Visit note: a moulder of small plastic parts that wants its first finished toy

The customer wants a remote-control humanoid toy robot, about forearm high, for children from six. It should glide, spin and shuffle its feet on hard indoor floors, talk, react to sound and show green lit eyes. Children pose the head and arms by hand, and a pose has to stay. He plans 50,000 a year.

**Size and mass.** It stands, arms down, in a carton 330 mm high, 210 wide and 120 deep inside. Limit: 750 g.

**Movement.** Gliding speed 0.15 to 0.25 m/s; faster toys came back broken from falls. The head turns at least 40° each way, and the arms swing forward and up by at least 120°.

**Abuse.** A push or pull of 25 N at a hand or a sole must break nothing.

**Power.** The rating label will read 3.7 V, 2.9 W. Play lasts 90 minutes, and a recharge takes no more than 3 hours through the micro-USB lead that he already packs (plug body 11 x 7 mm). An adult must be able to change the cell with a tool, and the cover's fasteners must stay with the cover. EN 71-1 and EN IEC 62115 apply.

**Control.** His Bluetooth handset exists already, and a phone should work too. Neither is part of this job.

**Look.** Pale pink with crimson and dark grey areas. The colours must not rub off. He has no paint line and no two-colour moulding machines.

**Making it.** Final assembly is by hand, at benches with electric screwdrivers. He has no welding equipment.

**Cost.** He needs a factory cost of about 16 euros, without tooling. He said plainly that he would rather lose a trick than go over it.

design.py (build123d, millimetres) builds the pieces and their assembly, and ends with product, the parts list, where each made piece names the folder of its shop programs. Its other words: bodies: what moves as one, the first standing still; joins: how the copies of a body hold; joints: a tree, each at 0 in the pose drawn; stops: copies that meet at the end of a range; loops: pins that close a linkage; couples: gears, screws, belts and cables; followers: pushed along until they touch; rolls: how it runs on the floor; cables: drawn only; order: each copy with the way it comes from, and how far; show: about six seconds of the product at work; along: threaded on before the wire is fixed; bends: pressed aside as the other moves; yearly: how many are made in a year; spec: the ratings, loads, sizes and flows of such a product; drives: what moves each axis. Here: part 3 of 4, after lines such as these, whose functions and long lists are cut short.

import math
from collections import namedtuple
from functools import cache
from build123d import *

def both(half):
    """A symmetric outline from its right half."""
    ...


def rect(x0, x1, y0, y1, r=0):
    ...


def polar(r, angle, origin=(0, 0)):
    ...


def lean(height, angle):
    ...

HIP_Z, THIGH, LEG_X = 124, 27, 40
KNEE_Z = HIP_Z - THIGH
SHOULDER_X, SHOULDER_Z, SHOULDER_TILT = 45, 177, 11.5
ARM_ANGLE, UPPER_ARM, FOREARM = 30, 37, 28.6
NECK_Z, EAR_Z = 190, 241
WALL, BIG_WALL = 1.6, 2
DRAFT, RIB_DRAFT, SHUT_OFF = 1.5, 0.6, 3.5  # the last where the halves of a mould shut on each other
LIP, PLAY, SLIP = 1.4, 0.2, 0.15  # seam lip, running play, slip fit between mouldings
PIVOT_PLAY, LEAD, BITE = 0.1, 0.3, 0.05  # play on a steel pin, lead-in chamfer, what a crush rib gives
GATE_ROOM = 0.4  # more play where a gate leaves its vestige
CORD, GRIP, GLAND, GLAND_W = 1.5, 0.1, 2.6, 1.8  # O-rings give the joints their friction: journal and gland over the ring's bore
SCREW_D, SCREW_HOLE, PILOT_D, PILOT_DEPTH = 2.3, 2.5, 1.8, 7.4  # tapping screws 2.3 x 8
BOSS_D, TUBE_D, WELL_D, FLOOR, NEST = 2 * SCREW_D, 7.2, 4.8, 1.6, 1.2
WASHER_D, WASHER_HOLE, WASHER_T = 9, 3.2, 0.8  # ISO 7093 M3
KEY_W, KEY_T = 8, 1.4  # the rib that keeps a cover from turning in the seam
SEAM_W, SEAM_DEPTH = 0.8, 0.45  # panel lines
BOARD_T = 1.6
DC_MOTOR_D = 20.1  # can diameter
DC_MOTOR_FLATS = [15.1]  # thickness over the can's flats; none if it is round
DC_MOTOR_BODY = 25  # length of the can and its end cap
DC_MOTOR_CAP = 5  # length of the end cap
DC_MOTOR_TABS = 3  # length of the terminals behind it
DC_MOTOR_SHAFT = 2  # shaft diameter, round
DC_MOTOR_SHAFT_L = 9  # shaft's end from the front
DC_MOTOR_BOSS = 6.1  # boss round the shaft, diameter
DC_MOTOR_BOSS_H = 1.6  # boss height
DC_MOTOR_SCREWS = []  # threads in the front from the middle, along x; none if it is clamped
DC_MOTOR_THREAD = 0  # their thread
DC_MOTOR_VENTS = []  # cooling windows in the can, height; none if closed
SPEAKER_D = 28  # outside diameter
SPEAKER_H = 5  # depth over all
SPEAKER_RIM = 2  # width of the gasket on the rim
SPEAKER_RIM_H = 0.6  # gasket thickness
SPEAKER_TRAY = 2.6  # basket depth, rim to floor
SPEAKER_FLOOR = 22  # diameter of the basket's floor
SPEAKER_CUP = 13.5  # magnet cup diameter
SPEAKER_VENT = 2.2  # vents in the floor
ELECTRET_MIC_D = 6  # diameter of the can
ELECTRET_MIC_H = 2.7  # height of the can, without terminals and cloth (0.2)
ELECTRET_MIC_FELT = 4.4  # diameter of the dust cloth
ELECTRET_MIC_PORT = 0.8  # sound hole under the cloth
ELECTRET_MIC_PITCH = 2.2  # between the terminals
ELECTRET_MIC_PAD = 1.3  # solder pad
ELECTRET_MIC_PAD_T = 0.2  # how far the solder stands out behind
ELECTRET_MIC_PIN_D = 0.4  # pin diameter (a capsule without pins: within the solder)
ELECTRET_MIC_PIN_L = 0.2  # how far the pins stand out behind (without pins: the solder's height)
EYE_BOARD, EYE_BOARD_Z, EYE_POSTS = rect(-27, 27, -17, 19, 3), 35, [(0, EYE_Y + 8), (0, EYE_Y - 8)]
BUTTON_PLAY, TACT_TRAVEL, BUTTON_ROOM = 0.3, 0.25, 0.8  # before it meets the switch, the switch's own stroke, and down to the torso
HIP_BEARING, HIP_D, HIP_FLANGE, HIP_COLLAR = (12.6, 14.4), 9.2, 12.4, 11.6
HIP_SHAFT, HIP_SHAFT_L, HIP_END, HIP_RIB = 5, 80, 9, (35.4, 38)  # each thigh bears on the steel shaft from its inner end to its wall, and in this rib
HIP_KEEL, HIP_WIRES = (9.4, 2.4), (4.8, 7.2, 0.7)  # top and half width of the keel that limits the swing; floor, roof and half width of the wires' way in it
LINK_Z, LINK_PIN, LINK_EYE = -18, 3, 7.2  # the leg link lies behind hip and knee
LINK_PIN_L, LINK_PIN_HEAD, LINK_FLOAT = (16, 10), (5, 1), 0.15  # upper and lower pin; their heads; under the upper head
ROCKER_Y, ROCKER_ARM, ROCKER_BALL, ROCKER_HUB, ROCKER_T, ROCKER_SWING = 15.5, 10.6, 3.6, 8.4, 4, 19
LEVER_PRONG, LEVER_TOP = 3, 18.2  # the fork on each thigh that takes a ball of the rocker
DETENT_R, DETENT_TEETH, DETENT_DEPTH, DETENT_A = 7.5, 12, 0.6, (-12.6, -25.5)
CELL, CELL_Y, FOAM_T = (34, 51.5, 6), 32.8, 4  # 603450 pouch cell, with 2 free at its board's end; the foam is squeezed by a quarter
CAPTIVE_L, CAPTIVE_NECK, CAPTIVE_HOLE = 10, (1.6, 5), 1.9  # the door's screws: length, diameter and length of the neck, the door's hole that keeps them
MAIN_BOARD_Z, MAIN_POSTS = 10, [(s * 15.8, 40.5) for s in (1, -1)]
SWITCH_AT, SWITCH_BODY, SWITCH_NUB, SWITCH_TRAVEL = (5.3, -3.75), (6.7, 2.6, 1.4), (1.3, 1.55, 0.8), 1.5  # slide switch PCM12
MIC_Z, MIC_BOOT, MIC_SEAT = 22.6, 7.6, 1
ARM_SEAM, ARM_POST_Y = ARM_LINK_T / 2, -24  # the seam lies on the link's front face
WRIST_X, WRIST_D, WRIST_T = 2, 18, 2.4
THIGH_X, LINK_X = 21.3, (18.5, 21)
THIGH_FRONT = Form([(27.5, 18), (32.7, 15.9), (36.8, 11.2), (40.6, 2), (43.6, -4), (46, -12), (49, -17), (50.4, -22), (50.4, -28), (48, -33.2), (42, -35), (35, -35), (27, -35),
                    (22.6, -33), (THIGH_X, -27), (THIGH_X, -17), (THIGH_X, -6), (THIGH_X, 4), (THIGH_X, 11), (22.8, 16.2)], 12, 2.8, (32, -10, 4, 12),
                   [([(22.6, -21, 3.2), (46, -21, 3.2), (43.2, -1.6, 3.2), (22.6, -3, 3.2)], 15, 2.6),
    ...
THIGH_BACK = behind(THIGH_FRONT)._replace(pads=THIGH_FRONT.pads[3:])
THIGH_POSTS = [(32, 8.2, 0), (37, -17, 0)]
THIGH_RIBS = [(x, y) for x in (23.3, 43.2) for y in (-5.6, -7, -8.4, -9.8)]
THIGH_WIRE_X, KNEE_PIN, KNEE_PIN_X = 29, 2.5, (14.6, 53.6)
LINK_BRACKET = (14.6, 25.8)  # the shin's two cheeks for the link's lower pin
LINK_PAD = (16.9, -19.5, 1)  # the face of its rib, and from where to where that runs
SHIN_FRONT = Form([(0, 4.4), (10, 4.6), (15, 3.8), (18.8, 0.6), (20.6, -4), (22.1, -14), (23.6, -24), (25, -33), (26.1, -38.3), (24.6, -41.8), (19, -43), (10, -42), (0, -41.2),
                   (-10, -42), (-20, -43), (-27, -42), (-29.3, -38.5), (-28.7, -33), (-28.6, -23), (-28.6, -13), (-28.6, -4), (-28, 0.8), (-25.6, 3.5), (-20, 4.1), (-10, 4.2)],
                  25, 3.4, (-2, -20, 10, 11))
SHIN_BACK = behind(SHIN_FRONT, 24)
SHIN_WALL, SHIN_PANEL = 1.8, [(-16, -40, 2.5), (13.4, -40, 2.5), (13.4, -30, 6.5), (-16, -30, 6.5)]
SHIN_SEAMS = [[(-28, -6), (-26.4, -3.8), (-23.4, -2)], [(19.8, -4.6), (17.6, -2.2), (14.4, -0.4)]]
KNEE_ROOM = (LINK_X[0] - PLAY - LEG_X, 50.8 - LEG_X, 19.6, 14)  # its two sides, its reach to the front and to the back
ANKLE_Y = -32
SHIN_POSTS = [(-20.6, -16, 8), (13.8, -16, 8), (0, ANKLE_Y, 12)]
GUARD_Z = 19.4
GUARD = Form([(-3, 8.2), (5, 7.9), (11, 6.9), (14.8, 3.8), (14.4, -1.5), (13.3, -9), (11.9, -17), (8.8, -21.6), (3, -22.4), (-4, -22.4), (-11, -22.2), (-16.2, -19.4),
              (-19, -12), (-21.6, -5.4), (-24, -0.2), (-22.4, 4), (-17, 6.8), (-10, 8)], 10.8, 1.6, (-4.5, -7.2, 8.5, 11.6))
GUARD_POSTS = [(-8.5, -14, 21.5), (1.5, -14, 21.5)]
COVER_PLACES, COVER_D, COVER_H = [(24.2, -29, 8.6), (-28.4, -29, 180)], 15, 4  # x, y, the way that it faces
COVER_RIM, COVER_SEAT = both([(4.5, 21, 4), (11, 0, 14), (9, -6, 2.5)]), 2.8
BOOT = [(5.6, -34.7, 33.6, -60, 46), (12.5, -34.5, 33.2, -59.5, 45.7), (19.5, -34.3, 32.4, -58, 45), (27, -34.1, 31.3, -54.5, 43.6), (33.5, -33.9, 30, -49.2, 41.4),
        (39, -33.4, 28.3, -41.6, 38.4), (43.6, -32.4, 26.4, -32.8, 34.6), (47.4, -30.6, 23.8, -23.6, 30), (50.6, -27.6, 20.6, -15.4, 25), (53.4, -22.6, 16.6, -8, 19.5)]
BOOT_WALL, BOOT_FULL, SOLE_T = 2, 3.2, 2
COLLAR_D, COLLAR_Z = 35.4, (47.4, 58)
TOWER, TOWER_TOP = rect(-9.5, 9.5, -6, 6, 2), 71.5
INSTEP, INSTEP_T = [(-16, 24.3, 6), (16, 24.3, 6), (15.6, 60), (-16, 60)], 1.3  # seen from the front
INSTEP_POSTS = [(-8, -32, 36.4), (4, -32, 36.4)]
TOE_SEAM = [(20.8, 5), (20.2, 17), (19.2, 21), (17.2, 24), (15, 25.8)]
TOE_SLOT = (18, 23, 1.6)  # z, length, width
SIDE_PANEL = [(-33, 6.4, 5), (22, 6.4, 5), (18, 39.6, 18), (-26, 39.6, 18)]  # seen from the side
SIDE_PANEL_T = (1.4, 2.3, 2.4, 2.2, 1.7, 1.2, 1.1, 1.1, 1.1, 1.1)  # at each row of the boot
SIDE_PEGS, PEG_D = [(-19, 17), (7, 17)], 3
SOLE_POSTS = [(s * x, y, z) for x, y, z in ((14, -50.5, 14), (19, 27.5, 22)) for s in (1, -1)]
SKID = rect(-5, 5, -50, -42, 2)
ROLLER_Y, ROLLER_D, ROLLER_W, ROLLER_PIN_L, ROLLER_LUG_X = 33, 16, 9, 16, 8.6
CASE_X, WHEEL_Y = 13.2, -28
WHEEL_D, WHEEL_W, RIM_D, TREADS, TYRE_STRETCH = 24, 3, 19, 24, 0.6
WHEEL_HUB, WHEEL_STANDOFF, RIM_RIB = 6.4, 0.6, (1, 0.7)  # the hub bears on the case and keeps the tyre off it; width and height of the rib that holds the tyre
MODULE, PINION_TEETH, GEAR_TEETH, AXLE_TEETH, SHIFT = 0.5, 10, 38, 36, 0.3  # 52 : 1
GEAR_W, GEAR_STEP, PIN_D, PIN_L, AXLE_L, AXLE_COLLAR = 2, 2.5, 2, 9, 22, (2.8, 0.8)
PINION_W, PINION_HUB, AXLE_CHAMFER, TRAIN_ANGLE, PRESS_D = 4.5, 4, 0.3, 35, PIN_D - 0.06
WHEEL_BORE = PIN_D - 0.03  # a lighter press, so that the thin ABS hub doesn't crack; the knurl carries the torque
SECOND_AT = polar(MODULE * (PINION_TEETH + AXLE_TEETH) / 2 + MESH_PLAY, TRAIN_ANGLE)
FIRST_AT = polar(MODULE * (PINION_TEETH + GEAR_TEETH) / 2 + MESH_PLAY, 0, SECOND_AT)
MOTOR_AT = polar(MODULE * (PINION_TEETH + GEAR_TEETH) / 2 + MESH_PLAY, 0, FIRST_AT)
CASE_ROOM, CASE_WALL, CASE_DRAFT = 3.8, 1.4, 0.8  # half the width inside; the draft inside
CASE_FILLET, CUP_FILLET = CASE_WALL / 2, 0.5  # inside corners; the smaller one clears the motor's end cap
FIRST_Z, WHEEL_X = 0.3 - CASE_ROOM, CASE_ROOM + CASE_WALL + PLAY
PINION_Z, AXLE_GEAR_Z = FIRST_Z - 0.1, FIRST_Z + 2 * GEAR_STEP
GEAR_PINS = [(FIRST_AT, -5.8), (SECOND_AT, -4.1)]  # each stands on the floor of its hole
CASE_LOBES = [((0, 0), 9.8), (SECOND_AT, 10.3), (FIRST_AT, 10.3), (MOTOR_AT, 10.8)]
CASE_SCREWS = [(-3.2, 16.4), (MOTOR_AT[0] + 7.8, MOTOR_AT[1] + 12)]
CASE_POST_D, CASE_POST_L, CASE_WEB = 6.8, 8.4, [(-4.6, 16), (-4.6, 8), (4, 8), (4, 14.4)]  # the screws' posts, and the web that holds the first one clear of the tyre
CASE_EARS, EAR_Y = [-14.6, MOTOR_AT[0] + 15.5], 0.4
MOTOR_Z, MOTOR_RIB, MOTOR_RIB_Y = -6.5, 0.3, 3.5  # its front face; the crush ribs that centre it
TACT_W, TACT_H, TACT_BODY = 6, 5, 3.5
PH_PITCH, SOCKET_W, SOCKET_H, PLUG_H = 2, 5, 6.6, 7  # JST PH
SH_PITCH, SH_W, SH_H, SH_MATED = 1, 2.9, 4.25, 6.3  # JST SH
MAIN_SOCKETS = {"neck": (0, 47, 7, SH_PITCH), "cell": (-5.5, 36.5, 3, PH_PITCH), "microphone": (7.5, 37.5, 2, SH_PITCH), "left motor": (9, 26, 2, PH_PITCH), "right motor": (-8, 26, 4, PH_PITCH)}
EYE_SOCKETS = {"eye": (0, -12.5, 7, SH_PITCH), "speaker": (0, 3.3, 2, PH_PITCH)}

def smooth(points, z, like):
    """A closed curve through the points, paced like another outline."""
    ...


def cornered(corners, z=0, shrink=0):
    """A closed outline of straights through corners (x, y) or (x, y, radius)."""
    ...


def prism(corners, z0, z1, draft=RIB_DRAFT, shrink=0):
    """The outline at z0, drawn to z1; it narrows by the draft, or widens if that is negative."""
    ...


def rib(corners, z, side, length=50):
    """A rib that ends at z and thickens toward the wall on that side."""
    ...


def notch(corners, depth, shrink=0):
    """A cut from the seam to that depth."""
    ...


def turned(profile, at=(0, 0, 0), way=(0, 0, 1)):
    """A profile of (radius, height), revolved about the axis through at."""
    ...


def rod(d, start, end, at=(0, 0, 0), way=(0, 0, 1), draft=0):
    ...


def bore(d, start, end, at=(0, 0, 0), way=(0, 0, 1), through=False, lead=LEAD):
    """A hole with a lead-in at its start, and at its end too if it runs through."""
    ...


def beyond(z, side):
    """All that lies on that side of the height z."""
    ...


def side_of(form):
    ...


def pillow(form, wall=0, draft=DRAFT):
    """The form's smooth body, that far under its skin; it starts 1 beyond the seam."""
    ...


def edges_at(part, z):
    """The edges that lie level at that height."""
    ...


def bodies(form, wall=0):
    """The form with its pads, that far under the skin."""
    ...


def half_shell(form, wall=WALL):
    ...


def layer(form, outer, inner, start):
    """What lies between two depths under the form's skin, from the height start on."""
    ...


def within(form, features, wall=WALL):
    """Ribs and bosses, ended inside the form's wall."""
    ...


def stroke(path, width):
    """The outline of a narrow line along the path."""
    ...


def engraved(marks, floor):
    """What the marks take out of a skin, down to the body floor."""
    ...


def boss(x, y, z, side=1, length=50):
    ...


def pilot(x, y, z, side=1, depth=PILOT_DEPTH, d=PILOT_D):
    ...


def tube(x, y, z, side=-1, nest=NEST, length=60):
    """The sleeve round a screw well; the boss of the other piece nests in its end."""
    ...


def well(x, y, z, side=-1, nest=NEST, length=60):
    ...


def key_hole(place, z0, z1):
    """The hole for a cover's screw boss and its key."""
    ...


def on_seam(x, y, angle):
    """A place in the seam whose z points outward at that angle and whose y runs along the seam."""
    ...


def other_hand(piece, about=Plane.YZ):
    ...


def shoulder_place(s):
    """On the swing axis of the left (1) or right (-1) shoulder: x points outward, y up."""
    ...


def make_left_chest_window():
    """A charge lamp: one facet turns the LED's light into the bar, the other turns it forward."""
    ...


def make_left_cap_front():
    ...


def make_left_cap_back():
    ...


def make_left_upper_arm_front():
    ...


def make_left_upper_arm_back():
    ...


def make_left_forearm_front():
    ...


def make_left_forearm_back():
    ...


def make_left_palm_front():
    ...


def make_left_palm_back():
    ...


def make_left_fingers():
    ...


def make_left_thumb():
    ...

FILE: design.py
# ======== Legs

def hip_stub(side):
    """Half of the stub, with its flange, its keel and one prong of the rocker's fork."""
    inner, outer, (keel_top, keel_half) = HIP_BEARING[0] - PLAY, HIP_BEARING[1] + PLAY, HIP_KEEL
    stub = rod(HIP_D, inner - 0.5, outer + 0.5, way=(1, 0, 0)).cut(beyond(0, -side))
    flange, collar, wall = HIP_FLANGE / 2, HIP_COLLAR / 2, THIGH_X + 1.2
    discs = [turned(profile, way=(1, 0, 0)) & prism(rect(a, b, -9, 9), 0, side * 8) for profile, a, b in (
        ([(0, HIP_END - 1), (flange, HIP_END - 1), (flange, inner - 0.5), (flange - 0.5, inner), (0, inner)], HIP_END, inner + 0.01),
        ([(0, outer), (collar - 0.5, outer), (collar, outer + 0.5), (collar, wall + 1), (0, wall + 1)], outer - 0.01, wall))]
    lever = prism(rect(HIP_END + 0.05, inner - 0.05, 3.4, LEVER_TOP), 0, side * (ROCKER_BALL / 2 + 0.1 + LEVER_PRONG))
    return [stub, *discs, lever, prism(rect(inner - 0.5, wall, 3, keel_top), 0, side * keel_half, 0)]


def thigh_openings(side):
    """The seats of hip shaft and knee pin, the wires' way through the keel, and the gap of the rocker's fork."""
    (low, high, half), gap = HIP_WIRES, (ROCKER_BALL + PLAY) / 2
    fork = both([(gap, ROCKER_Y - 2.6), (gap, LEVER_TOP - 0.5), (gap + 1, LEVER_TOP + 0.5)])
    cuts = [bore(HIP_SHAFT + PIVOT_PLAY, HIP_END, HIP_SHAFT_L / 2 + PLAY, way=(1, 0, 0)), rod(KNEE_PIN + 0.05, 15, 55, (0, -THIGH, 0), (1, 0, 0)),
            prism(rect(HIP_END - 1, THIGH_X + 3, low, high), -half, half, 0), Plane.ZY * prism(fork, 1 - HIP_END, -HIP_BEARING[1], 0)]
    return cuts + [notch(rect(THIGH_WIRE_X - 2.5, THIGH_WIRE_X + 2.5, -38, -30), -7)] * (side < 0)


def thigh_half(form, posts):
    side = side_of(form)
    spacer = rod(HIP_COLLAR, LINK_X[0] - 1, THIGH_X + 2, (0, -THIGH, 0), (1, 0, 0)) & prism(rect(LINK_X[0], THIGH_X + 1.3, -40, -15), 0, side * 8)
    with BuildPart() as half:
        add(half_shell(form))
        add([*hip_stub(side), spacer])
        add(within(form, [*posts, rib(rect(*HIP_RIB, -5.5, 5.5), 0, side)]))
        add(thigh_openings(side), mode=Mode.SUBTRACT)
    return half.part


@cache
def make_left_thigh_front():
    face = THIGH_FRONT.pads[0][1]
    with BuildPart() as shell:
        add(thigh_half(THIGH_FRONT, [boss(*post) for post in THIGH_POSTS]))
        add([pilot(*post, depth=7) for post in THIGH_POSTS], mode=Mode.SUBTRACT)
        add(engraved([prism(rect(x - 1, x + 1, y - 0.3, y + 0.3), face - 3, face + 1, 0) for x, y in THIGH_RIBS], bodies(THIGH_FRONT, 0.35)[1]), mode=Mode.SUBTRACT)
    return shell.part


@cache
def make_left_thigh_back():
    with BuildPart() as shell:
        add(thigh_half(THIGH_BACK, [tube(*post) for post in THIGH_POSTS]))
        add([well(*post) for post in THIGH_POSTS], mode=Mode.SUBTRACT)
    return shell.part


def make_leg_link():
    """About its upper eye, on the face toward the thigh; collar and rib point to +z."""
    r, thick, (pad_x, pad_low, pad_high) = LINK_EYE / 2, LINK_X[1] - LINK_X[0], LINK_PAD
    collar = LINK_X[1] - HIP_BEARING[1] - 0.5
    with BuildPart() as link:
        with BuildSketch():
            with Locations((0, -THIGH / 2)):
                SlotCenterToCenter(THIGH, LINK_EYE, rotation=90)
        extrude(amount=thick)
        add([prism(rect(0.6 - r, r - 0.6, pad_low, pad_high, 0.8), thick, LINK_X[1] - pad_x - 0.1, DRAFT), rod(LINK_EYE - 0.2, thick, collar, draft=1)])
        add([bore(LINK_PIN + PIVOT_PLAY, 0, top, (0, y, 0), through=True, lead=0.2) for y, top in ((0, collar), (-THIGH, thick))], mode=Mode.SUBTRACT)
    return link.part


def cover_place(k):
    return on_seam(*COVER_PLACES[k]) * Rot(0, 0, 180 * k)


def knee_room(side):
    inner, outer, front, back = KNEE_ROOM
    return notch(rect(inner, outer, -10.5, 12), front if side > 0 else -back)


def beside_cover(k, a0, a1, y0, y1, side, draft):
    """A prism from the seam, between two distances out from a cover's face."""
    x, y, angle = COVER_PLACES[k]
    return Pos(x, y) * Rot(0, 0, angle) * Rot(180 * k, 0, 0) * prism(rect(a0, a1, y0, y1), 0, side * (1 - 2 * k) * 30, draft)


def cover_flats(side):
    return [beside_cover(k, 0, 5, -7.4, 22, side, -RIB_DRAFT) for k in (0, 1)]


def link_bracket():
    """Two cheeks on the shin's back, once the slot is cut; they run down into its wall."""
    (x0, x1), r = (x - LEG_X for x in LINK_BRACKET), LINK_EYE / 2
    nose = Plane.ZY * prism([(0, -r + 0.3), (LINK_Z + r, -r + 0.1), (LINK_Z - r, -r - 1.6), (LINK_Z - r, r, r - 0.1), (0, r + 0.2)], 1 - x0, -1 - x1, 0)
    return nose & prism(rect(x0 - 0.4, x1 + 0.2, -10, 10), 0, -30)


def link_slot():
    x0, x1 = (x - LEG_X for x in LINK_X)
    return prism(rect(x0 - PLAY, x1 + PLAY, -LINK_EYE / 2 - 1.7, 12), -KNEE_ROOM[3], -30, -RIB_DRAFT)


def link_bore():
    """For the link's lower pin."""
    start = LINK_BRACKET[0] - LEG_X
    return bore(LINK_PIN - 0.05, start, start + LINK_PIN_L[1] + 0.1, (0, 0, LINK_Z), (1, 0, 0))


def link_pin_room():
    """For that pin's head and the punch that presses it in."""
    return rod(LINK_PIN_HEAD[0] + 0.4, LINK_BRACKET[0] - LEG_X, -50, (0, 0, LINK_Z), (1, 0, 0), -RIB_DRAFT)

def shin_openings(side):
    x0, x1 = (x - LEG_X for x in KNEE_PIN_X)
    top = COLLAR_Z[1] - KNEE_Z
    return [knee_room(side), rod(KNEE_PIN + PIVOT_PLAY, x0 - 0.1, x1 + 0.1, way=(1, 0, 0)),
            rod(COLLAR_D - 0.2, -50, top + 1, way=(0, 1, 0)) & notch(rect(-25, 25, -52, top + 0.15), side * 25),
            notch(rect(TOWER[0][0], TOWER[1][0], top - 1, top + 3), side * (TOWER[2][1] + 0.05), -0.1),
            *(hole for k in (0, 1) for hole in key_hole(cover_place(k), -COVER_SEAT - 0.5, 1))]


def shin_ribs(side):
    inner, outer, _, _ = KNEE_ROOM
    top = COLLAR_Z[1] - KNEE_Z
    return [rib(rect(inner - 9, inner + 0.5, -3.6 if side > 0 else -2.8, 7), 0, side), rib(rect(outer - 0.5, outer + 4.4, -2.9, 9), 0, side),
            rib(rect(-13, 13, top - 6, top + SHIN_WALL), 0, side),
            *(beside_cover(k, -COVER_SEAT, -0.6, -5.5, 5.5, side, -0.5) for k in (0, 1))]


@cache
def make_left_shin_front():
    seams = [prism(stroke(path, SEAM_W), 8, 30, -RIB_DRAFT, 0.08) for path in SHIN_SEAMS]
    with BuildPart() as shell:
        add(half_shell(SHIN_FRONT, SHIN_WALL))
        add(layer(SHIN_FRONT, -1, 0.9, 15) & prism(SHIN_PANEL, 14, 28, 4, -0.5))
        add(cover_flats(1), mode=Mode.SUBTRACT)
        add(within(SHIN_FRONT, [*shin_ribs(1), *(boss(*post) for post in SHIN_POSTS), *(tube(x, y, z - FLOOR, 1, 0) for x, y, z in GUARD_POSTS)], SHIN_WALL))
        add([*shin_openings(1), *(pilot(*post) for post in SHIN_POSTS), *(well(x, y, z - FLOOR, 1, 0) for x, y, z in GUARD_POSTS)], mode=Mode.SUBTRACT)
        add(engraved(seams, Pos(0, 0, -SEAM_DEPTH) * pillow(SHIN_FRONT)), mode=Mode.SUBTRACT)  # sunk along the pull, so that no fin stands on the steep flank
    return shell.part


@cache
def make_left_shin_back():
    with BuildPart() as shell:
        add(half_shell(SHIN_BACK, SHIN_WALL))
        add(cover_flats(-1), mode=Mode.SUBTRACT)
        add(within(SHIN_BACK, [*shin_ribs(-1), *(tube(*post) for post in SHIN_POSTS)], SHIN_WALL))
        add(link_bracket())
        add([*shin_openings(-1), link_slot(), link_bore(), link_pin_room(), *(well(*post) for post in SHIN_POSTS)], mode=Mode.SUBTRACT)
    return shell.part


def guard_body(wall=0):
    return Pos(0, 0, GUARD_Z) * pillow(GUARD, wall)


def guard_start():
    return KNEE_ROOM[2] + 0.3


@cache
def make_left_knee_guard():
    with BuildPart() as guard:
        add(guard_body().cut(beyond(guard_start(), -1)))
        add([guard_body(WALL), pillow(SHIN_FRONT, -0.1)], mode=Mode.SUBTRACT)
        add([boss(*post) & guard_body(WALL / 2) for post in GUARD_POSTS])
        add([pilot(*post, depth=6.9) for post in GUARD_POSTS], mode=Mode.SUBTRACT)
    return guard.part


def make_shin_cover():
    tip = -COVER_SEAT - 0.05
    slope = Plane((0, 0, 2), z_dir=(0, 0.05, 1)) * beyond(0, 1)
    with BuildPart() as cover:
        add(prism(COVER_RIM, 0, 3, 8).cut(slope))
        add(turned([(0, 0), (COVER_D / 2, 0), (COVER_D / 2 - 0.4, COVER_H, 1.8), (0, COVER_H)], (0, 0.5, 0)))
        add(turned([(3, -1), (COVER_D / 2 - 1.8, -1), (COVER_D / 2 - 2, COVER_H - WALL), (3, COVER_H - WALL)], (0, 0.5, 0)), mode=Mode.SUBTRACT)
        add([boss(0, 0, tip, 1, 0.55 - tip), prism(rect(-KEY_T / 2, KEY_T / 2, -KEY_W / 2, KEY_W / 2), tip, COVER_H - 1, -RIB_DRAFT)])
        add(pilot(0, 0, tip, depth=5.7), mode=Mode.SUBTRACT)
    return cover.part


def make_ankle_collar():
    r, high = COLLAR_D / 2, COLLAR_Z[1] - COLLAR_Z[0]
    with BuildPart() as collar:
        add(turned([(r - WALL, 0), (r, 0), (r - 0.1, 5.8, 12), (r - 1.6, high, 0.5), (r - 5, high), (r - 5, high - WALL), (r - 2.7, high - WALL), (r - WALL - 0.1, 5.6, 10)]))
        add(rib(rect(-6, 6, r - GATE_ROOM + 0.1, r + 2), 0, 1, high), mode=Mode.SUBTRACT)  # a flat for the gate, down in the boot's seat
    return collar.part


def boot_plan(z, x0, x1, y0, y1):
    spots = [polar(1, 90 + 15 * k) for k in range(24)]
    full = lambda u, v: (abs(u) ** BOOT_FULL + abs(v) ** BOOT_FULL) ** (1 / BOOT_FULL)
    points = [Vector((x0 + x1) / 2 + (x1 - x0) / 2 * u / full(u, v), (y0 + y1) / 2 + (y1 - y0) / 2 * v / full(u, v)) for u, v in spots]
    return smooth(points, z, spots)


def boot_body(wall=0):
    """The boot's shape, that far under its skin."""
    sections = []
    for k, (z, *sides) in enumerate(BOOT):
        low, high = BOOT[max(k - 1, 0)], BOOT[min(k + 1, len(BOOT) - 1)]
        steep = [math.hypot(1, (high[i] - low[i]) / (high[0] - low[0])) for i in range(1, 5)]
        sections.append(boot_plan(z, *(side + wall * slope * way for side, slope, way in zip(sides, steep, (1, -1, 1, -1)))))
    return Solid.make_loft(sections)


def panel_body():
    """The boot with its sides swelling as the panels do."""
    return Solid.make_loft([boot_plan(z, x0 - t, x1 + t, y0 + 4 * (t - 1.5), y1 - 4 * (t - 1.5)) for (z, x0, x1, y0, y1), t in zip(BOOT, SIDE_PANEL_T)])


def collar_seat(wall=0):
    return rod(COLLAR_D + 0.3 + 2 * wall, COLLAR_Z[0] - wall, 60, draft=-1)


def boot_room(wall):
    return boot_body(wall).cut(beyond(BOOT[-1][0] - wall, 1), collar_seat(wall))


def from_front(corners, y0, y1, draft=0, shrink=0):
    return Plane.XZ * prism(corners, -y0, -y1, draft, shrink)


def tower_hole():
    return rod(TUBE_D + 0.6, -7, 9, (0, 0, KNEE_Z + ANKLE_Y), (0, 1, 0), -RIB_DRAFT)


def peg_holes(s):
    return [rod(PEG_D, 26, 40, (0, y, z), (s, 0, 0)) for y, z in SIDE_PEGS]


def toe_slot():
    z, length, width = TOE_SLOT
    return from_front(rect(-length / 2, length / 2, z - width / 2, z + width / 2, 0.7), -65, -54.5)


@cache
def make_left_boot():
    seams = [from_front(stroke([(s * x, z) for x, z in TOE_SEAM], SEAM_W), -65, -40) for s in (1, -1)]
    with BuildPart() as boot:
        add(boot_body())
        add([collar_seat(), boot_room(BOOT_WALL)], mode=Mode.SUBTRACT)
        add(prism(TOWER, COLLAR_Z[0] - 1, TOWER_TOP, RIB_DRAFT, -0.05))
        posts = [boss(*post) for post in SOLE_POSTS] + [tube(x, y, z - FLOOR, 1, 0) for x, y, z in INSTEP_POSTS]
        add([post & boot_room(BOOT_WALL / 2) for post in posts])
        add([prism(TOWER, COLLAR_Z[0] - 3, TOWER_TOP + 1, RIB_DRAFT, WALL), tower_hole()], mode=Mode.SUBTRACT)
        add([*(pilot(*post) for post in SOLE_POSTS), *(well(x, y, z - FLOOR, 1, 0) for x, y, z in INSTEP_POSTS)], mode=Mode.SUBTRACT)
        add([*peg_holes(1), *peg_holes(-1)], mode=Mode.SUBTRACT)
        add([toe_slot(), *engraved(seams, boot_body(SEAM_DEPTH))], mode=Mode.SUBTRACT)
    return boot.part


def instep_outline():
    return from_front(INSTEP, -65, -14)


@cache
def make_left_instep():
    with BuildPart() as instep:
        add(boot_body(-0.1 - INSTEP_T).cut(boot_body(-0.1)))
        add(instep_outline(), mode=Mode.INTERSECT)
        add(collar_seat(0.05), mode=Mode.SUBTRACT)
        add([boss(*post) & boot_body(-0.1 - INSTEP_T / 2) for post in INSTEP_POSTS])
        add([pilot(*post, depth=6.9) for post in INSTEP_POSTS], mode=Mode.SUBTRACT)
    return instep.part


def side_panel_outline(s):
    return Plane.YZ * prism(SIDE_PANEL, s * 24, s * 38, 15, -2)


def side_panel(s):
    """For the boot's outer (1) or inner (-1) side."""
    with BuildPart() as panel:
        add(panel_body())
        add(side_panel_outline(s), mode=Mode.INTERSECT)
        add(boot_body(-0.1), mode=Mode.SUBTRACT)
        for y, z in SIDE_PEGS:
            add((rod(PEG_D - 0.06, 26, 40, (0, y, z), (s, 0, 0)) & boot_body(-1)).cut(boot_body(BOOT_WALL + 0.4)))
    return panel.part


@cache
def make_left_outer_panel():
    return side_panel(1)


@cache
def make_left_inner_panel():
    return side_panel(-1)


def sole_plan(z, by):
    _, x0, x1, y0, y1 = BOOT[0]
    return boot_plan(z, x0 + by, x1 - by, y0 + by, y1 - by)


def roller_pin_hole():
    at, across = (0, ROLLER_Y, ROLLER_D / 2), (1, 0, 0)
    return bore(PRESS_D, ROLLER_LUG_X, ROLLER_LUG_X - ROLLER_PIN_L, at, across, lead=0.2).fuse(rod(PRESS_D + 0.6, ROLLER_LUG_X + 0.1, 60, at, across))


def roller_lugs():
    return [prism(rect(s * (ROLLER_W / 2 + 0.4), s * ROLLER_LUG_X, ROLLER_Y - 3, ROLLER_Y + 3, 0.8), BOOT[0][0] - 0.5, ROLLER_D / 2 + 2.8) for s in (1, -1)]


@cache
def make_left_sole():
    top = BOOT[0][0]
    under = top - SOLE_T
    lip = Solid.extrude(Face(sole_plan(top, BOOT_WALL + 0.3), [sole_plan(top, BOOT_WALL + 1.5)]), (0, 0, 1.2))
    with BuildPart() as sole:
        add(Solid.make_loft([sole_plan(under, 3.5), sole_plan(top - 1.1, 0.5), sole_plan(top, 0)], ruled=True))
        add([lip, prism(SKID, under + 0.5, under - 1.8, 10), *roller_lugs()])
        add([tube(*post, length=post[2] - top + 0.5) for post in SOLE_POSTS] + [boss(*post, -1, post[2] - top + 0.5) for post in case_posts()])
        add([well(*post) for post in SOLE_POSTS] + [pilot(*post, -1, 7) for post in case_posts()], mode=Mode.SUBTRACT)
        with BuildSketch(Plane.XY.offset(top)):  # openings for the wheels and the roller
            with Locations((CASE_X, WHEEL_Y)):
                RectangleRounded(2 * (WHEEL_X + WHEEL_STANDOFF + WHEEL_W + 0.8), 21.6, 1)
            with Locations((0, ROLLER_Y)):
                RectangleRounded(ROLLER_W + 0.8, ROLLER_D, 0.5)
        extrude(amount=-SOLE_T, mode=Mode.SUBTRACT)
        add(roller_pin_hole(), mode=Mode.SUBTRACT)
    return sole.part


def make_roller():
    r, half = ROLLER_D / 2, ROLLER_W / 2
    quarter = [(PIN_D / 2 + 0.1, half), (2.5, half), (2.6, 0.9), (r - 1.9, 0.9), (r - 1.8, half), (r - 0.1, half, 0.6)]
    with BuildPart() as roller:
        add(turned([*quarter, (r, 0), *((x, -z, *rest) for x, z, *rest in reversed(quarter))]))
    return roller.part


# ======== Drives

def gear_outline(teeth, shift):
    """Involute teeth of 20 degrees; one tooth points along +x."""
    pitch, pressure = MODULE * teeth / 2, math.radians(20)
    base, root, tip = pitch * math.cos(pressure), pitch + MODULE * (shift - 1.25), pitch + MODULE * (shift + (0.9 if shift > 0 else 1))
    involute = lambda angle: math.tan(angle) - angle
    half = lambda r: math.degrees((math.pi / 2 + 2 * shift * math.tan(pressure) - 0.06) / teeth + involute(pressure) - involute(math.acos(min(base / r, 1))))
    start, edges = max(base, root), []
    for k in range(teeth):
        middle, following = 360 * k / teeth, 360 * (k + 1) / teeth
        up, down = ([polar(r, middle + s * half(r)) for r in (start, (start + tip) / 2, tip)] for s in (-1, 1))
        gap = [down[0], *([polar(root, middle + half(start)), polar(root, following - half(start))] if base > root else []), polar(start, following - half(start))]
        edges += [Edge.make_three_point_arc(*up), Edge.make_line(up[-1], down[-1]), Edge.make_three_point_arc(*down[::-1]), *(Edge.make_line(p, q) for p, q in zip(gap, gap[1:]))]
    return Face(Wire(edges))


def meshing(turn, teeth, mate_teeth, toward):
    """How far the mate, which lies at the angle toward, is turned so that its teeth stand in the gaps."""
    return toward + 180 + 180 / mate_teeth - (turn - toward) * teeth / mate_teeth


def pinion_length():
    return CASE_ROOM - 0.4 - PINION_Z


def make_pinion():
    """It is pressed on until the shaft's end meets the floor of its bore."""
    with BuildPart() as pinion:
        extrude(gear_outline(PINION_TEETH, SHIFT), PINION_W, dir=(0, 0, 1))
        add(rod(PINION_HUB, PINION_W, pinion_length()))
        add(bore(PRESS_D, 0, MOTOR_Z + DC_MOTOR_SHAFT_L - PINION_Z), mode=Mode.SUBTRACT)
    return pinion.part


def make_compound_gear():
    with BuildPart() as gear:
        extrude(gear_outline(GEAR_TEETH, -SHIFT), GEAR_W, dir=(0, 0, 1))
        extrude(gear_outline(PINION_TEETH, SHIFT), GEAR_W + GEAR_STEP + 0.1, dir=(0, 0, 1))
        add(bore(PIN_D + PIVOT_PLAY, 0, GEAR_W + GEAR_STEP + 0.1, through=True, lead=0.2), mode=Mode.SUBTRACT)
    return gear.part


def make_axle_gear():
    length = WHEEL_X - AXLE_GEAR_Z
    with BuildPart() as gear:
        extrude(gear_outline(AXLE_TEETH, -SHIFT), GEAR_W, dir=(0, 0, 1))
        add(turned([(0, 1), (2.2, 1), (2.2, length - 0.2), (2, length), (0, length)]))  # runs in the case's outer wall
        add(bore(PRESS_D, 0, length, through=True, lead=0.2), mode=Mode.SUBTRACT)
    return gear.part


def axle_profile():
    """The gear is pressed against the collar, which also shows a feeder which way the axle points."""
    r, half, (collar, thick) = PIN_D / 2, AXLE_L / 2, AXLE_COLLAR
    return [(0, -half), (r - AXLE_CHAMFER, -half), (r, AXLE_CHAMFER - half), (r, AXLE_GEAR_Z - thick), (collar / 2, AXLE_GEAR_Z - thick), (collar / 2, AXLE_GEAR_Z), (r, AXLE_GEAR_Z),
            (r, half - AXLE_CHAMFER), (r - AXLE_CHAMFER, half), (0, half)]


def make_axle():
    with BuildPart() as axle:
        add(turned(axle_profile()))  # its knurls under gear and wheels are not drawn
    return axle.part


def rim_profile(r):
    """The rim with its rib, at that radius."""
    wide, high = RIM_RIB
    return [(r, 0), (r, (WHEEL_W - wide) / 2), (r + high, (WHEEL_W - wide) / 2 + 0.2), (r + high, (WHEEL_W + wide) / 2 - 0.2), (r, (WHEEL_W + wide) / 2), (r, WHEEL_W)]


def make_wheel():
    """About its rim's inner face; it is pressed on until the axle's end meets the floor of its bore."""
    r, floor = RIM_D / 2, AXLE_L / 2 - WHEEL_X - WHEEL_STANDOFF
    with BuildPart() as wheel:
        add(turned([(0, -WHEEL_STANDOFF), (WHEEL_HUB / 2, -WHEEL_STANDOFF), (WHEEL_HUB / 2 + 0.2, 0), *rim_profile(r), (r - 1.4, WHEEL_W), (r - 1.5, 1.4), (2.6, 1.4), (2.5, floor + 1, 0.4), (0, floor + 1)]))
        add(bore(WHEEL_BORE, -WHEEL_STANDOFF, floor), mode=Mode.SUBTRACT)
    return wheel.part


def make_tyre():
    with BuildPart() as tyre:
        with BuildSketch():
            Circle(WHEEL_D / 2)
            with PolarLocations(WHEEL_D / 2, TREADS, 180 / TREADS):
                Circle(0.45, mode=Mode.SUBTRACT)
        extrude(amount=WHEEL_W)
        add(turned([(0, 0), *rim_profile((RIM_D - TYRE_STRETCH) / 2), (0, WHEEL_W)]), mode=Mode.SUBTRACT)  # as moulded; it stands in the robot unstretched
    return tyre.part


def case_posts():
    """Where the case's ears lie on the sole."""
    return [(CASE_X, WHEEL_Y + x, WHEEL_D / 2 + EAR_Y) for x in CASE_EARS]


def motor_can(z0, z1, grow=0, draft=0):
    """The 130 can's outline, with its flats toward x."""
    return rod(DC_MOTOR_D + 2 * grow, z0, z1, draft=draft) & prism(rect(-DC_MOTOR_FLATS[0] / 2, DC_MOTOR_FLATS[0] / 2, -15, 15), z0, z1, draft, -grow)


def case_half(side):
    """One outline round the gears, the screws' posts and the ears, with its inside corners rounded."""
    floor = side * CASE_ROOM
    with BuildPart() as half:
        with BuildSketch() as outline:
            for at, r in [*((at, r + CASE_WALL - 0.1) for at, r in CASE_LOBES), *((at, CASE_POST_D / 2) for at in CASE_SCREWS)]:
                with Locations(at):
                    Circle(r)
            Polygon(*CASE_WEB, align=None)
            with Locations(*[(x + toward * 3, EAR_Y + FLOOR / 2) for x, toward in zip(CASE_EARS, (1, -1))]):
                Rectangle(11, FLOOR)
            fillet(outline.vertices().filter_by(lambda corner: CASE_EARS[0] < corner.X < CASE_EARS[1]), CASE_FILLET)
        extrude(amount=CASE_ROOM + CASE_WALL, dir=(0, 0, side))
        draft(half.faces() - half.faces().filter_by(Plane.XY), Plane((0, 0, 0), z_dir=(0, 0, side)), RIB_DRAFT)
        add([turned([(0, 0), (r, 0), (r - lean(floor, CASE_DRAFT), floor, CASE_FILLET), (0, floor)], (*at, 0)) for at, r in CASE_LOBES], mode=Mode.SUBTRACT)
        add(case_ear_holes(), mode=Mode.SUBTRACT)
    return half.part


def case_ear_holes():
    return [rod(SCREW_HOLE, EAR_Y - 0.5, EAR_Y + FLOOR + 0.5, (x, 0, 0), (0, 1, 0)) for x in CASE_EARS]


def motor_cup(wall):
    """The cup that the motor lies in: its room, or that much more."""
    end = MOTOR_Z - DC_MOTOR_BODY
    return Pos(*MOTOR_AT) * motor_can(end - wall, -CASE_ROOM + (-0.5 if wall else 0.5), 0.05 + wall, -RIB_DRAFT if wall else -CASE_DRAFT)


def motor_ribs():
    """Two crush ribs on each flat and one on each arc: a ramp leads the can onto a narrow crest without draft."""
    top, floor = -CASE_ROOM - 0.2, MOTOR_Z - DC_MOTOR_BODY
    section = lambda z, crest: cornered(rect(crest, 1, -MOTOR_RIB / 2 - lean(top - z, RIB_DRAFT), MOTOR_RIB / 2 + lean(top - z, RIB_DRAFT)), z)
    crush = Solid.make_loft([section(top, 0.4), section(top - 1.5, -BITE), section(floor + DC_MOTOR_CAP, -BITE), section(floor, -2 * BITE)], ruled=True)
    spots = [(angle, DC_MOTOR_FLATS[0] / 2, s * MOTOR_RIB_Y) for angle in (0, 180) for s in (1, -1)] + [(angle, DC_MOTOR_D / 2, 0) for angle in (90, 270)]
    return [Pos(*MOTOR_AT) * Rot(0, 0, angle) * Pos(x, y) * crush for angle, x, y in spots]


@cache
def make_left_case_inner():
    back, end, faces = -CASE_ROOM - CASE_WALL, MOTOR_Z - DC_MOTOR_BODY, (FIRST_Z - 0.1, FIRST_Z + GEAR_STEP - 0.1)
    with BuildPart() as case:
        add(case_half(-1))
        add(motor_cup(CASE_WALL))
        fillet(edges_at(case, back).sort_by_distance((MOTOR_AT[0] - DC_MOTOR_FLATS[0] / 2, MOTOR_AT[1], back))[0], CASE_FILLET)  # the cup's root
        add([rod(6.4, back + 1, GEAR_PINS[0][1] - 1, (*FIRST_AT, 0)), *(rod(CASE_POST_D - 2 * lean(back, RIB_DRAFT), back, -CASE_POST_L, (*at, 0), draft=RIB_DRAFT) for at in CASE_SCREWS)])
        add([rod(4, back + 1, faces[0], (*FIRST_AT, 0)), rod(3.9, back + 1, faces[1], (*SECOND_AT, 0))])  # the gears' thrust faces
        add(motor_cup(0), mode=Mode.SUBTRACT)
        fillet(edges_at(case, end), CUP_FILLET)
        add([prism(rect(-3.3, 3.3, -8, 8, 1), end - 3, end + 1, 0).moved(Pos(*MOTOR_AT)), bore(PIN_D + 0.15, -CASE_ROOM, back - 1, lead=0.2)], mode=Mode.SUBTRACT)
        add(motor_ribs())
        add(turned([(2.1, 0.1), (2.4, -GATE_ROOM), (3.6, -GATE_ROOM), (4.3, 0.1)], (*FIRST_AT, -CASE_ROOM)), mode=Mode.SUBTRACT)  # the first gear's gate runs in this groove
        add([bore(PRESS_D, face, floor, (*at, 0), lead=0.2) for (at, floor), face in zip(GEAR_PINS, faces)] + [pilot(*at, 0, -1) for at in CASE_SCREWS], mode=Mode.SUBTRACT)
    return case.part


@cache
def make_left_case_outer():
    top, thrust = CASE_ROOM + CASE_WALL, FIRST_Z + GEAR_W + GEAR_STEP + 0.25
    with BuildPart() as case:
        add(case_half(1))
        add(rod(3.9, top - 1, thrust, (*FIRST_AT, 0)))
        add([rod(2.6, MOTOR_Z - 0.03, top - 1, (MOTOR_AT[0] + 4, MOTOR_AT[1] + s * 5.5, 0), draft=-RIB_DRAFT) for s in (1, -1)])  # press the motor onto its cup's floor
        fillet(edges_at(case, CASE_ROOM).filter_by(lambda edge: edge.is_closed), CASE_FILLET)  # the roots of these posts and of the thrust face
        add([bore(4.4 + 0.15, CASE_ROOM, top + 1, lead=0.2), *(bore(PIN_D + 0.05, face, top + 1, (*at, 0), lead=0.2) for at, face in ((FIRST_AT, thrust), (SECOND_AT, CASE_ROOM))),
             *(well(*at, 0, 1, 0) for at in CASE_SCREWS)], mode=Mode.SUBTRACT)
    return case.part


# ======== Bought parts

def dc_motor_helper(width, top, length):
    with BuildSketch(Plane.XY.offset(top)) as outline:
        Circle(width / 2)
        for flats in DC_MOTOR_FLATS:
            Rectangle(width + 1, flats + width - DC_MOTOR_D, mode=Mode.INTERSECT)
    return extrude(outline.sketch, -length)


def make_dc_motor_motor():
    top = Align.CENTER, Align.CENTER, Align.MAX
    with BuildPart() as motor:
        add(dc_motor_helper(DC_MOTOR_D, 0, DC_MOTOR_BODY - DC_MOTOR_CAP))
        fillet(motor.faces().sort_by(Axis.Z)[-1].edges(), 0.9)  # the can is drawn from sheet
        add(dc_motor_helper(DC_MOTOR_D - 1, DC_MOTOR_CAP - DC_MOTOR_BODY, DC_MOTOR_CAP))  # plastic end cap
        Cylinder(DC_MOTOR_BOSS / 2, DC_MOTOR_BOSS_H, align=(Align.CENTER, Align.CENTER, Align.MIN))
        Cylinder(DC_MOTOR_SHAFT / 2 + 0.02, 2 * DC_MOTOR_BOSS_H + 2, mode=Mode.SUBTRACT)
        with Locations((0, 0, -DC_MOTOR_BODY)):
            Cylinder(DC_MOTOR_BOSS / 2, DC_MOTOR_TABS / 2, align=top)  # rear bearing
        with Locations((-DC_MOTOR_D * 0.33, 0, -DC_MOTOR_BODY), (DC_MOTOR_D * 0.33, 0, -DC_MOTOR_BODY)):
            Box(0.4, DC_MOTOR_D * 0.1, DC_MOTOR_TABS, align=top)  # terminals
        for x in DC_MOTOR_SCREWS:
            with Locations((x, 0, 0)):
                Cylinder(DC_MOTOR_THREAD / 2, 6, mode=Mode.SUBTRACT)
        for high in DC_MOTOR_VENTS:
            with Locations((0, DC_MOTOR_D / 2, -high), (0, -DC_MOTOR_D / 2, -high)):
                Box(DC_MOTOR_D * 0.35, 4, high, mode=Mode.SUBTRACT)
    return motor.part


def make_dc_motor_shaft():
    with BuildPart() as shaft:
        with Locations((0, 0, -DC_MOTOR_BOSS_H - 0.9)):
            Cylinder(DC_MOTOR_SHAFT / 2, DC_MOTOR_SHAFT_L + DC_MOTOR_BOSS_H + 0.9, align=(Align.CENTER, Align.CENTER, Align.MIN))
        chamfer(shaft.edges().group_by(Axis.Z)[-1], 0.2)  # the motor is ordered with this end knurled for the pinion; drawn plain
    return shaft.part


def make_speaker_basket():
    a, b, g = SPEAKER_D / 2 - SPEAKER_RIM - 0.8, SPEAKER_FLOOR / 2, -SPEAKER_RIM_H
    with BuildPart() as basket:
        with BuildSketch(Plane.XZ):  # 0.5 mm sheet, pressed to a tray with a flat rim
            with BuildLine():
                Polyline((0, -SPEAKER_TRAY), (b, -SPEAKER_TRAY), (a, g), (SPEAKER_D / 2, g), (SPEAKER_D / 2, g - 0.5), (a + 0.5, g - 0.5), (b + 0.4, -SPEAKER_TRAY - 0.5), (0, -SPEAKER_TRAY - 0.5), close=True)
            make_face()
        revolve(axis=Axis.Z)
        with PolarLocations((SPEAKER_CUP + SPEAKER_FLOOR) / 4, 6):
            Cylinder(SPEAKER_VENT / 2, 100, mode=Mode.SUBTRACT)
        with Locations((0, 0, -SPEAKER_H)):
            Cylinder(SPEAKER_CUP / 2, SPEAKER_H - SPEAKER_TRAY, align=(Align.CENTER, Align.CENTER, Align.MIN))  # the magnet in its cup
        fillet(basket.edges().group_by(Axis.Z)[0], 0.5)
    return basket.part


def make_speaker_cone():
    a, g, c = SPEAKER_D / 2 - SPEAKER_RIM, -SPEAKER_RIM_H, SPEAKER_CUP * 0.36
    roll, low = 0.07 * SPEAKER_D, -SPEAKER_TRAY + 0.6
    with BuildPart() as cone:
        with BuildSketch(Plane.XZ):  # rim, roll, cone and dome: one curve drawn twice, 0.25 mm apart
            with BuildLine():
                for up in (0, 0.25):
                    Line((a - 0.02, g + up), (a - 0.8, g + up))
                    ThreePointArc((a - 0.8, g + up), (a - 0.8 - roll / 2, g + up + 0.1 * roll), (a - 0.8 - roll, g + up))
                    Line((a - 0.8 - roll, g + up), (c, low + up))
                    ThreePointArc((c, low + up), (c / 2, low + up + 0.19 * c), (0, low + up + 0.25 * c))
                Line((a - 0.02, g), (a - 0.02, g + 0.25))
                Line((0, low + 0.25 * c), (0, low + 0.25 * c + 0.25))
            make_face()
        revolve(axis=Axis.Z)
    return cone.part


def make_speaker_gasket():
    with BuildPart() as gasket:
        Cylinder(SPEAKER_D / 2, SPEAKER_RIM_H, align=(Align.CENTER, Align.CENTER, Align.MAX))
        Cylinder(SPEAKER_D / 2 - SPEAKER_RIM, SPEAKER_RIM_H, align=(Align.CENTER, Align.CENTER, Align.MAX), mode=Mode.SUBTRACT)
    return gasket.part


def make_speaker_terminals():
    wide = (SPEAKER_FLOOR - SPEAKER_CUP) / 2 - 0.6
    with BuildPart() as terminals:
        with Locations((0, -(SPEAKER_FLOOR + SPEAKER_CUP) / 4, -SPEAKER_TRAY - 0.5)):
            Box(SPEAKER_CUP * 0.38, wide, 0.6, align=(Align.CENTER, Align.CENTER, Align.MAX))
        with Locations((-SPEAKER_CUP * 0.1, -(SPEAKER_FLOOR + SPEAKER_CUP) / 4, -SPEAKER_TRAY - 1.1), (SPEAKER_CUP * 0.1, -(SPEAKER_FLOOR + SPEAKER_CUP) / 4, -SPEAKER_TRAY - 1.1)):
            Cylinder(min(wide, SPEAKER_CUP * 0.2) * 0.4, 0.2, align=(Align.CENTER, Align.CENTER, Align.MAX))  # solder
    return terminals.part


def make_electret_mic_can():
    with BuildPart() as can:
        Cylinder(ELECTRET_MIC_D / 2, ELECTRET_MIC_H, align=(Align.CENTER, Align.CENTER, Align.MIN))
        fillet(can.edges().group_by(Axis.Z)[-1], 0.25)
        fillet(can.edges().group_by(Axis.Z)[0], 0.15)  # the edge is rolled over the board
        Cylinder(ELECTRET_MIC_D / 2 - 0.6, 0.2, align=(Align.CENTER, Align.CENTER, Align.MIN), mode=Mode.SUBTRACT)
        with Locations((0, 0, 0.2)):
            Cylinder(ELECTRET_MIC_D / 2 - 0.2, ELECTRET_MIC_H - 0.4, align=(Align.CENTER, Align.CENTER, Align.MIN), mode=Mode.SUBTRACT)
        with Locations((0, 0, ELECTRET_MIC_H)):
            Cylinder(ELECTRET_MIC_PORT / 2, 1, mode=Mode.SUBTRACT)
    return can.part


def make_electret_mic_cloth():
    with BuildPart() as cloth:
        with Locations((0, 0, ELECTRET_MIC_H)):
            Cylinder(ELECTRET_MIC_FELT / 2, 0.2, align=(Align.CENTER, Align.CENTER, Align.MIN))
    return cloth.part


def make_electret_mic_board():
    with BuildPart() as board:
        with Locations((0, 0, 0.2)):
            Cylinder(ELECTRET_MIC_D / 2 - 0.2, 0.4, align=(Align.CENTER, Align.CENTER, Align.MIN))
    return board.part


def make_electret_mic_terminals():
    with BuildPart() as terminals:
        with Locations((-ELECTRET_MIC_PITCH / 2, 0, 0.2), (ELECTRET_MIC_PITCH / 2, 0, 0.2)):
            Cylinder(ELECTRET_MIC_PAD / 2, ELECTRET_MIC_PAD_T + 0.2, align=(Align.CENTER, Align.CENTER, Align.MAX))
            Cylinder(ELECTRET_MIC_PIN_D / 2, ELECTRET_MIC_PIN_L + 0.2, align=(Align.CENTER, Align.CENTER, Align.MAX))
        with Locations((ELECTRET_MIC_PITCH / 2, 0, 0.2)):  # the track that joins ground to the can
            Box(ELECTRET_MIC_D / 2 - 0.6 - ELECTRET_MIC_PITCH / 2, ELECTRET_MIC_PAD / 2, 0.05, align=(Align.MIN, Align.CENTER, Align.MAX))
    return terminals.part


def dowel(d, length):
    with BuildPart() as pin:
        with Locations((0, 0, length / 2)):
            Cylinder(d / 2, length)
        chamfer(pin.edges().filter_by(GeomType.CIRCLE), d / 10)
    return pin.part


def knurled_pin(length, knurl, at=0):
    """The knurl bites into a moulded seat; at is its middle and knurl half its length."""
    with BuildPart() as pin:
        add(dowel(PIN_D, length))
        with Locations((0, 0, at)), PolarLocations(PIN_D / 2, 12):
            Cylinder(0.12, 2 * knurl, mode=Mode.SUBTRACT)
    return pin.part


def link_pin(length):
    """A flat head that bears on z = 0; its knurl is not drawn."""
    r, (head, high) = LINK_PIN / 2, LINK_PIN_HEAD
    with BuildPart() as pin:
        add(turned([(0, -length), (r - LEAD, -length), (r, LEAD - length), (r, 0), (head / 2, 0), (head / 2, high, 0.3), (0, high)]))
    return pin.part


def tapping_screw(d, length):
    """Pan head with a cross recess; it bears on z = 0."""
    r, head, high = d / 2, 0.95 * d, 0.83 * d
    with BuildPart() as screw:
        add(turned([(0, -length), (0.2 * r, -length), (r, 0.8 * d - length), (r, 0), (head, 0), (head, high, high / 2), (0, high)]))
        with Locations((0, 0, high)):
            Box(d, 0.22 * d, 0.8 * d, mode=Mode.SUBTRACT)
            Box(0.22 * d, d, 0.8 * d, mode=Mode.SUBTRACT)
    return screw.part


def make_captive_screw():
    """Its thread cuts its way through the door once; after that the neck runs free and the thread keeps it there."""
    neck, length = CAPTIVE_NECK
    with BuildPart() as screw:
        add(tapping_screw(SCREW_D, CAPTIVE_L))
        add(turned([(neck / 2, 0), (SCREW_D, 0), (SCREW_D, -length), (neck / 2, -length)]), mode=Mode.SUBTRACT)
    return screw.part


def o_ring(bore):
    """A friction ring, not a seal; drawn free, so it reaches into journal and gland by its squeeze."""
    with BuildPart() as ring:
        Torus((bore + CORD) / 2, CORD / 2)
    return ring.part


def make_washer():
    with BuildPart() as washer:
        with BuildSketch():
            Circle(WASHER_D / 2)
            Circle(WASHER_HOLE / 2, mode=Mode.SUBTRACT)
        extrude(amount=WASHER_T)
    return washer.part


def make_cell():
    """603450 pouch on z = 0; its protection board lies under tape at +y, and its leads are folded back there."""
    wide, long, thick = CELL
    with BuildPart() as cell:
        with Locations((0, -2.25, thick / 2)):
            Box(wide, long - 4.5, thick)
        fillet(cell.edges().filter_by(Axis.Y), 0.3 * thick)
        with Locations((0, long / 2 - 2.25, thick / 2)):
            Box(wide - 1.5, 4.5, 3.6)
    return cell.part


def make_microphone_boot():
    with BuildPart() as boot:
        with BuildSketch():
            Circle(MIC_BOOT / 2)
            Circle(ELECTRET_MIC_D / 2 - 0.05, mode=Mode.SUBTRACT)
        extrude(amount=ELECTRET_MIC_H)
    return boot.part


def make_tact_switch():
    with BuildPart() as body:
        Box(TACT_W, TACT_W, TACT_BODY, align=(Align.CENTER, Align.CENTER, Align.MIN))
        Box(1.2, TACT_W + 1.6, 0.3, align=(Align.CENTER, Align.CENTER, Align.MIN))  # terminals
        add(rod(3.7, TACT_BODY - 0.8 - TACT_TRAVEL, TACT_H), mode=Mode.SUBTRACT)
    return body.part

def make_tact_plunger():
    with BuildPart() as plunger:
        add(turned([(0, TACT_BODY - 0.8), (1.75, TACT_BODY - 0.8), (1.75, TACT_H, 0.2), (0, TACT_H)]))
    return plunger.part


def make_slide_switch():
    """On the board at z = 0; its nub comes out toward +y."""
    (long, deep, high), (wide, _, thick) = SWITCH_BODY, SWITCH_NUB
    with BuildPart() as body:
        with Locations((0, 0.3, high / 2)):
            Box(long, deep, high)
        with Locations((0, 1.3, high / 2)):
            Box(wide + SWITCH_TRAVEL + 0.04, 1.4, thick + 0.1, mode=Mode.SUBTRACT)
    return body.part


def make_switch_nub():
    wide, long, thick = SWITCH_NUB
    with BuildPart() as nub:
        with Locations((0, 0.65, SWITCH_BODY[2] / 2)):
            Box(wide, long + 0.95, thick, align=(Align.CENTER, Align.MIN, Align.CENTER))
    return nub.part


def ph_length(ways):
    return PH_PITCH * (ways + 1) + 1.9


def ph_socket(ways, back=0):
    """JST PH, top entry, on the board at z = 0; one that hangs on wires has their crimps in its back."""
    long = PH_PITCH * (ways + 1)
    with BuildPart() as socket:
        with Locations((0, 0, -back)):
            Box(ph_length(ways), SOCKET_W, SOCKET_H + back, align=(Align.CENTER, Align.CENTER, Align.MIN))
        with Locations((0, 0, 2)):
            Box(long - 1, 3.4, SOCKET_H, align=(Align.CENTER, Align.CENTER, Align.MIN), mode=Mode.SUBTRACT)
        with Locations((0, 2, 3)):
            Box(1.2, 2, SOCKET_H, align=(Align.CENTER, Align.CENTER, Align.MIN), mode=Mode.SUBTRACT)  # keyway
    return socket.part


def ph_plug(ways):
    """Drawn as it sits in its socket."""
    long = PH_PITCH * (ways + 1)
    with BuildPart() as plug:
        with Locations((0, 0, 2)):
            Box(long - 1, 3.44, PLUG_H - 1, align=(Align.CENTER, Align.CENTER, Align.MIN))
        with Locations((0, 0, SOCKET_H + 0.2)):
            Box(long - 0.2, 4.5, PLUG_H + 0.8 - SOCKET_H, align=(Align.CENTER, Align.CENTER, Align.MIN))
        with Locations((0, 1.9, 3.2)):
            Box(1, 0.7, 4, align=(Align.CENTER, Align.CENTER, Align.MIN))  # key
    return plug.part


def sh_socket(ways):
    """JST SH, top entry, on the board at z = 0; its pocket is off centre, which keys it."""
    with BuildPart() as socket:
        Box(SH_PITCH * ways + 2, SH_W, SH_H, align=(Align.CENTER, Align.CENTER, Align.MIN))
        with Locations((0, 0.15, 1.3)):
            Box(SH_PITCH * ways + 0.6, 1.7, SH_H, align=(Align.CENTER, Align.CENTER, Align.MIN), mode=Mode.SUBTRACT)
    return socket.part


def sh_plug(ways):
    """Drawn as it sits in its socket."""
    with BuildPart() as plug:
        with Locations((0, 0.15, 1.3)):
            Box(SH_PITCH * ways + 0.6, 1.74, SH_MATED - 1.4, align=(Align.CENTER, Align.CENTER, Align.MIN))
        with Locations((0, 0, SH_H + 0.1)):
            Box(SH_PITCH * ways + 1, 2.8, SH_MATED - SH_H - 0.1, align=(Align.CENTER, Align.CENTER, Align.MIN))
    return plug.part


# ======== The right side's pieces

def make_right_chest_window():
    return other_hand(make_left_chest_window())


def make_right_cap_front():
    return other_hand(make_left_cap_front())


def make_right_cap_back():
    return other_hand(make_left_cap_back())


def make_right_upper_arm_front():
    return other_hand(make_left_upper_arm_front())


def make_right_upper_arm_back():
    return other_hand(make_left_upper_arm_back())


def make_right_forearm_front():
    return other_hand(make_left_forearm_front())


def make_right_forearm_back():
    return other_hand(make_left_forearm_back())


def make_right_palm_front():
    return other_hand(make_left_palm_front())


def make_right_palm_back():
    return other_hand(make_left_palm_back())


def make_right_fingers():
    return other_hand(make_left_fingers())


def make_right_thumb():
    return other_hand(make_left_thumb())


def make_right_thigh_front():
    return other_hand(make_left_thigh_front())


def make_right_thigh_back():
    return other_hand(make_left_thigh_back())


def make_right_shin_front():
    return other_hand(make_left_shin_front())


def make_right_shin_back():
    return other_hand(make_left_shin_back())


def make_right_knee_guard():
    return other_hand(make_left_knee_guard())


def make_right_boot():
    return other_hand(make_left_boot())


def make_right_instep():
    return other_hand(make_left_instep())


def make_right_outer_panel():
    return other_hand(make_left_outer_panel())


def make_right_inner_panel():
    return other_hand(make_left_inner_panel())


def make_right_sole():
    return other_hand(make_left_sole())


def make_right_case_inner():
    return other_hand(make_left_case_inner(), Plane.XY)


def make_right_case_outer():
    return other_hand(make_left_case_outer(), Plane.XY)


# ======== Where the links stand; s is 1 for the robot's left and -1 for its right

FACING = Plane.XZ.location
HEAD, TORSO = Pos(0, 0, EAR_Z) * FACING, Pos(0, 0, HIP_Z) * FACING
SIDES = (1, -1)
TURN_OVER = Rot(180, 0, 0)


def shoulder(s):
    return Pos(s * SHOULDER_X, 0, SHOULDER_Z) * FACING * Rot(0, 0, s * ARM_ANGLE)


def upper_arm(s):
    return shoulder(s) * Pos(0, 0, ARM_SEAM)


def forearm(s):
    return upper_arm(s) * Pos(0, -UPPER_ARM)


def wrist(s):
    return forearm(s) * Pos(s * WRIST_X, -FOREARM)


def hand(s):
    return wrist(s) * Rot(0, 0, -s * ARM_ANGLE)


def detent(s):
    return TORSO * shoulder_place(s) * Pos(DETENT_A[0], 0) * Rot(0, -90, 0) * Rot(0, 0, 45 + 45 * s)


def shin(s):
    return Pos(s * LEG_X, 0, KNEE_Z) * FACING


def shin_cover(s, k):
    return shin(s) * Rot(0, 90 - 90 * s, 0) * cover_place(k)


def boot(s):
    return Pos(s * LEG_X, 0, 0)


def case(s):
    return boot(s) * Pos(s * CASE_X, WHEEL_Y, WHEEL_D / 2) * Plane.YZ.location


def in_case(s, at, z, turn=0):
    return case(s) * Pos(*at, s * z) * Rot(0, 0, turn) * Rot(90 - 90 * s, 0, 0)


def screw_at(x, y, z, side=-1, s=1):
    """A screw whose head lies one floor's thickness from the joint at z, on that side."""
    return Pos(s * x, y, z + side * FLOOR) * Rot(90 - 90 * side, 0, 0)


def socket_place(name):
    """On the back of the main board or of the eye board."""
    if name in MAIN_SOCKETS:
        return TORSO * Pos(*MAIN_SOCKETS[name][:2], MAIN_BOARD_Z) * TURN_OVER
    return HEAD * Pos(*EYE_SOCKETS[name][:2], EYE_BOARD_Z - BOARD_T) * TURN_OVER


SECOND_TURN = meshing(0, AXLE_TEETH, PINION_TEETH, TRAIN_ANGLE)
FIRST_TURN = meshing(SECOND_TURN, GEAR_TEETH, PINION_TEETH, 0)
PINION_TURN = meshing(FIRST_TURN, GEAR_TEETH, PINION_TEETH, 0)
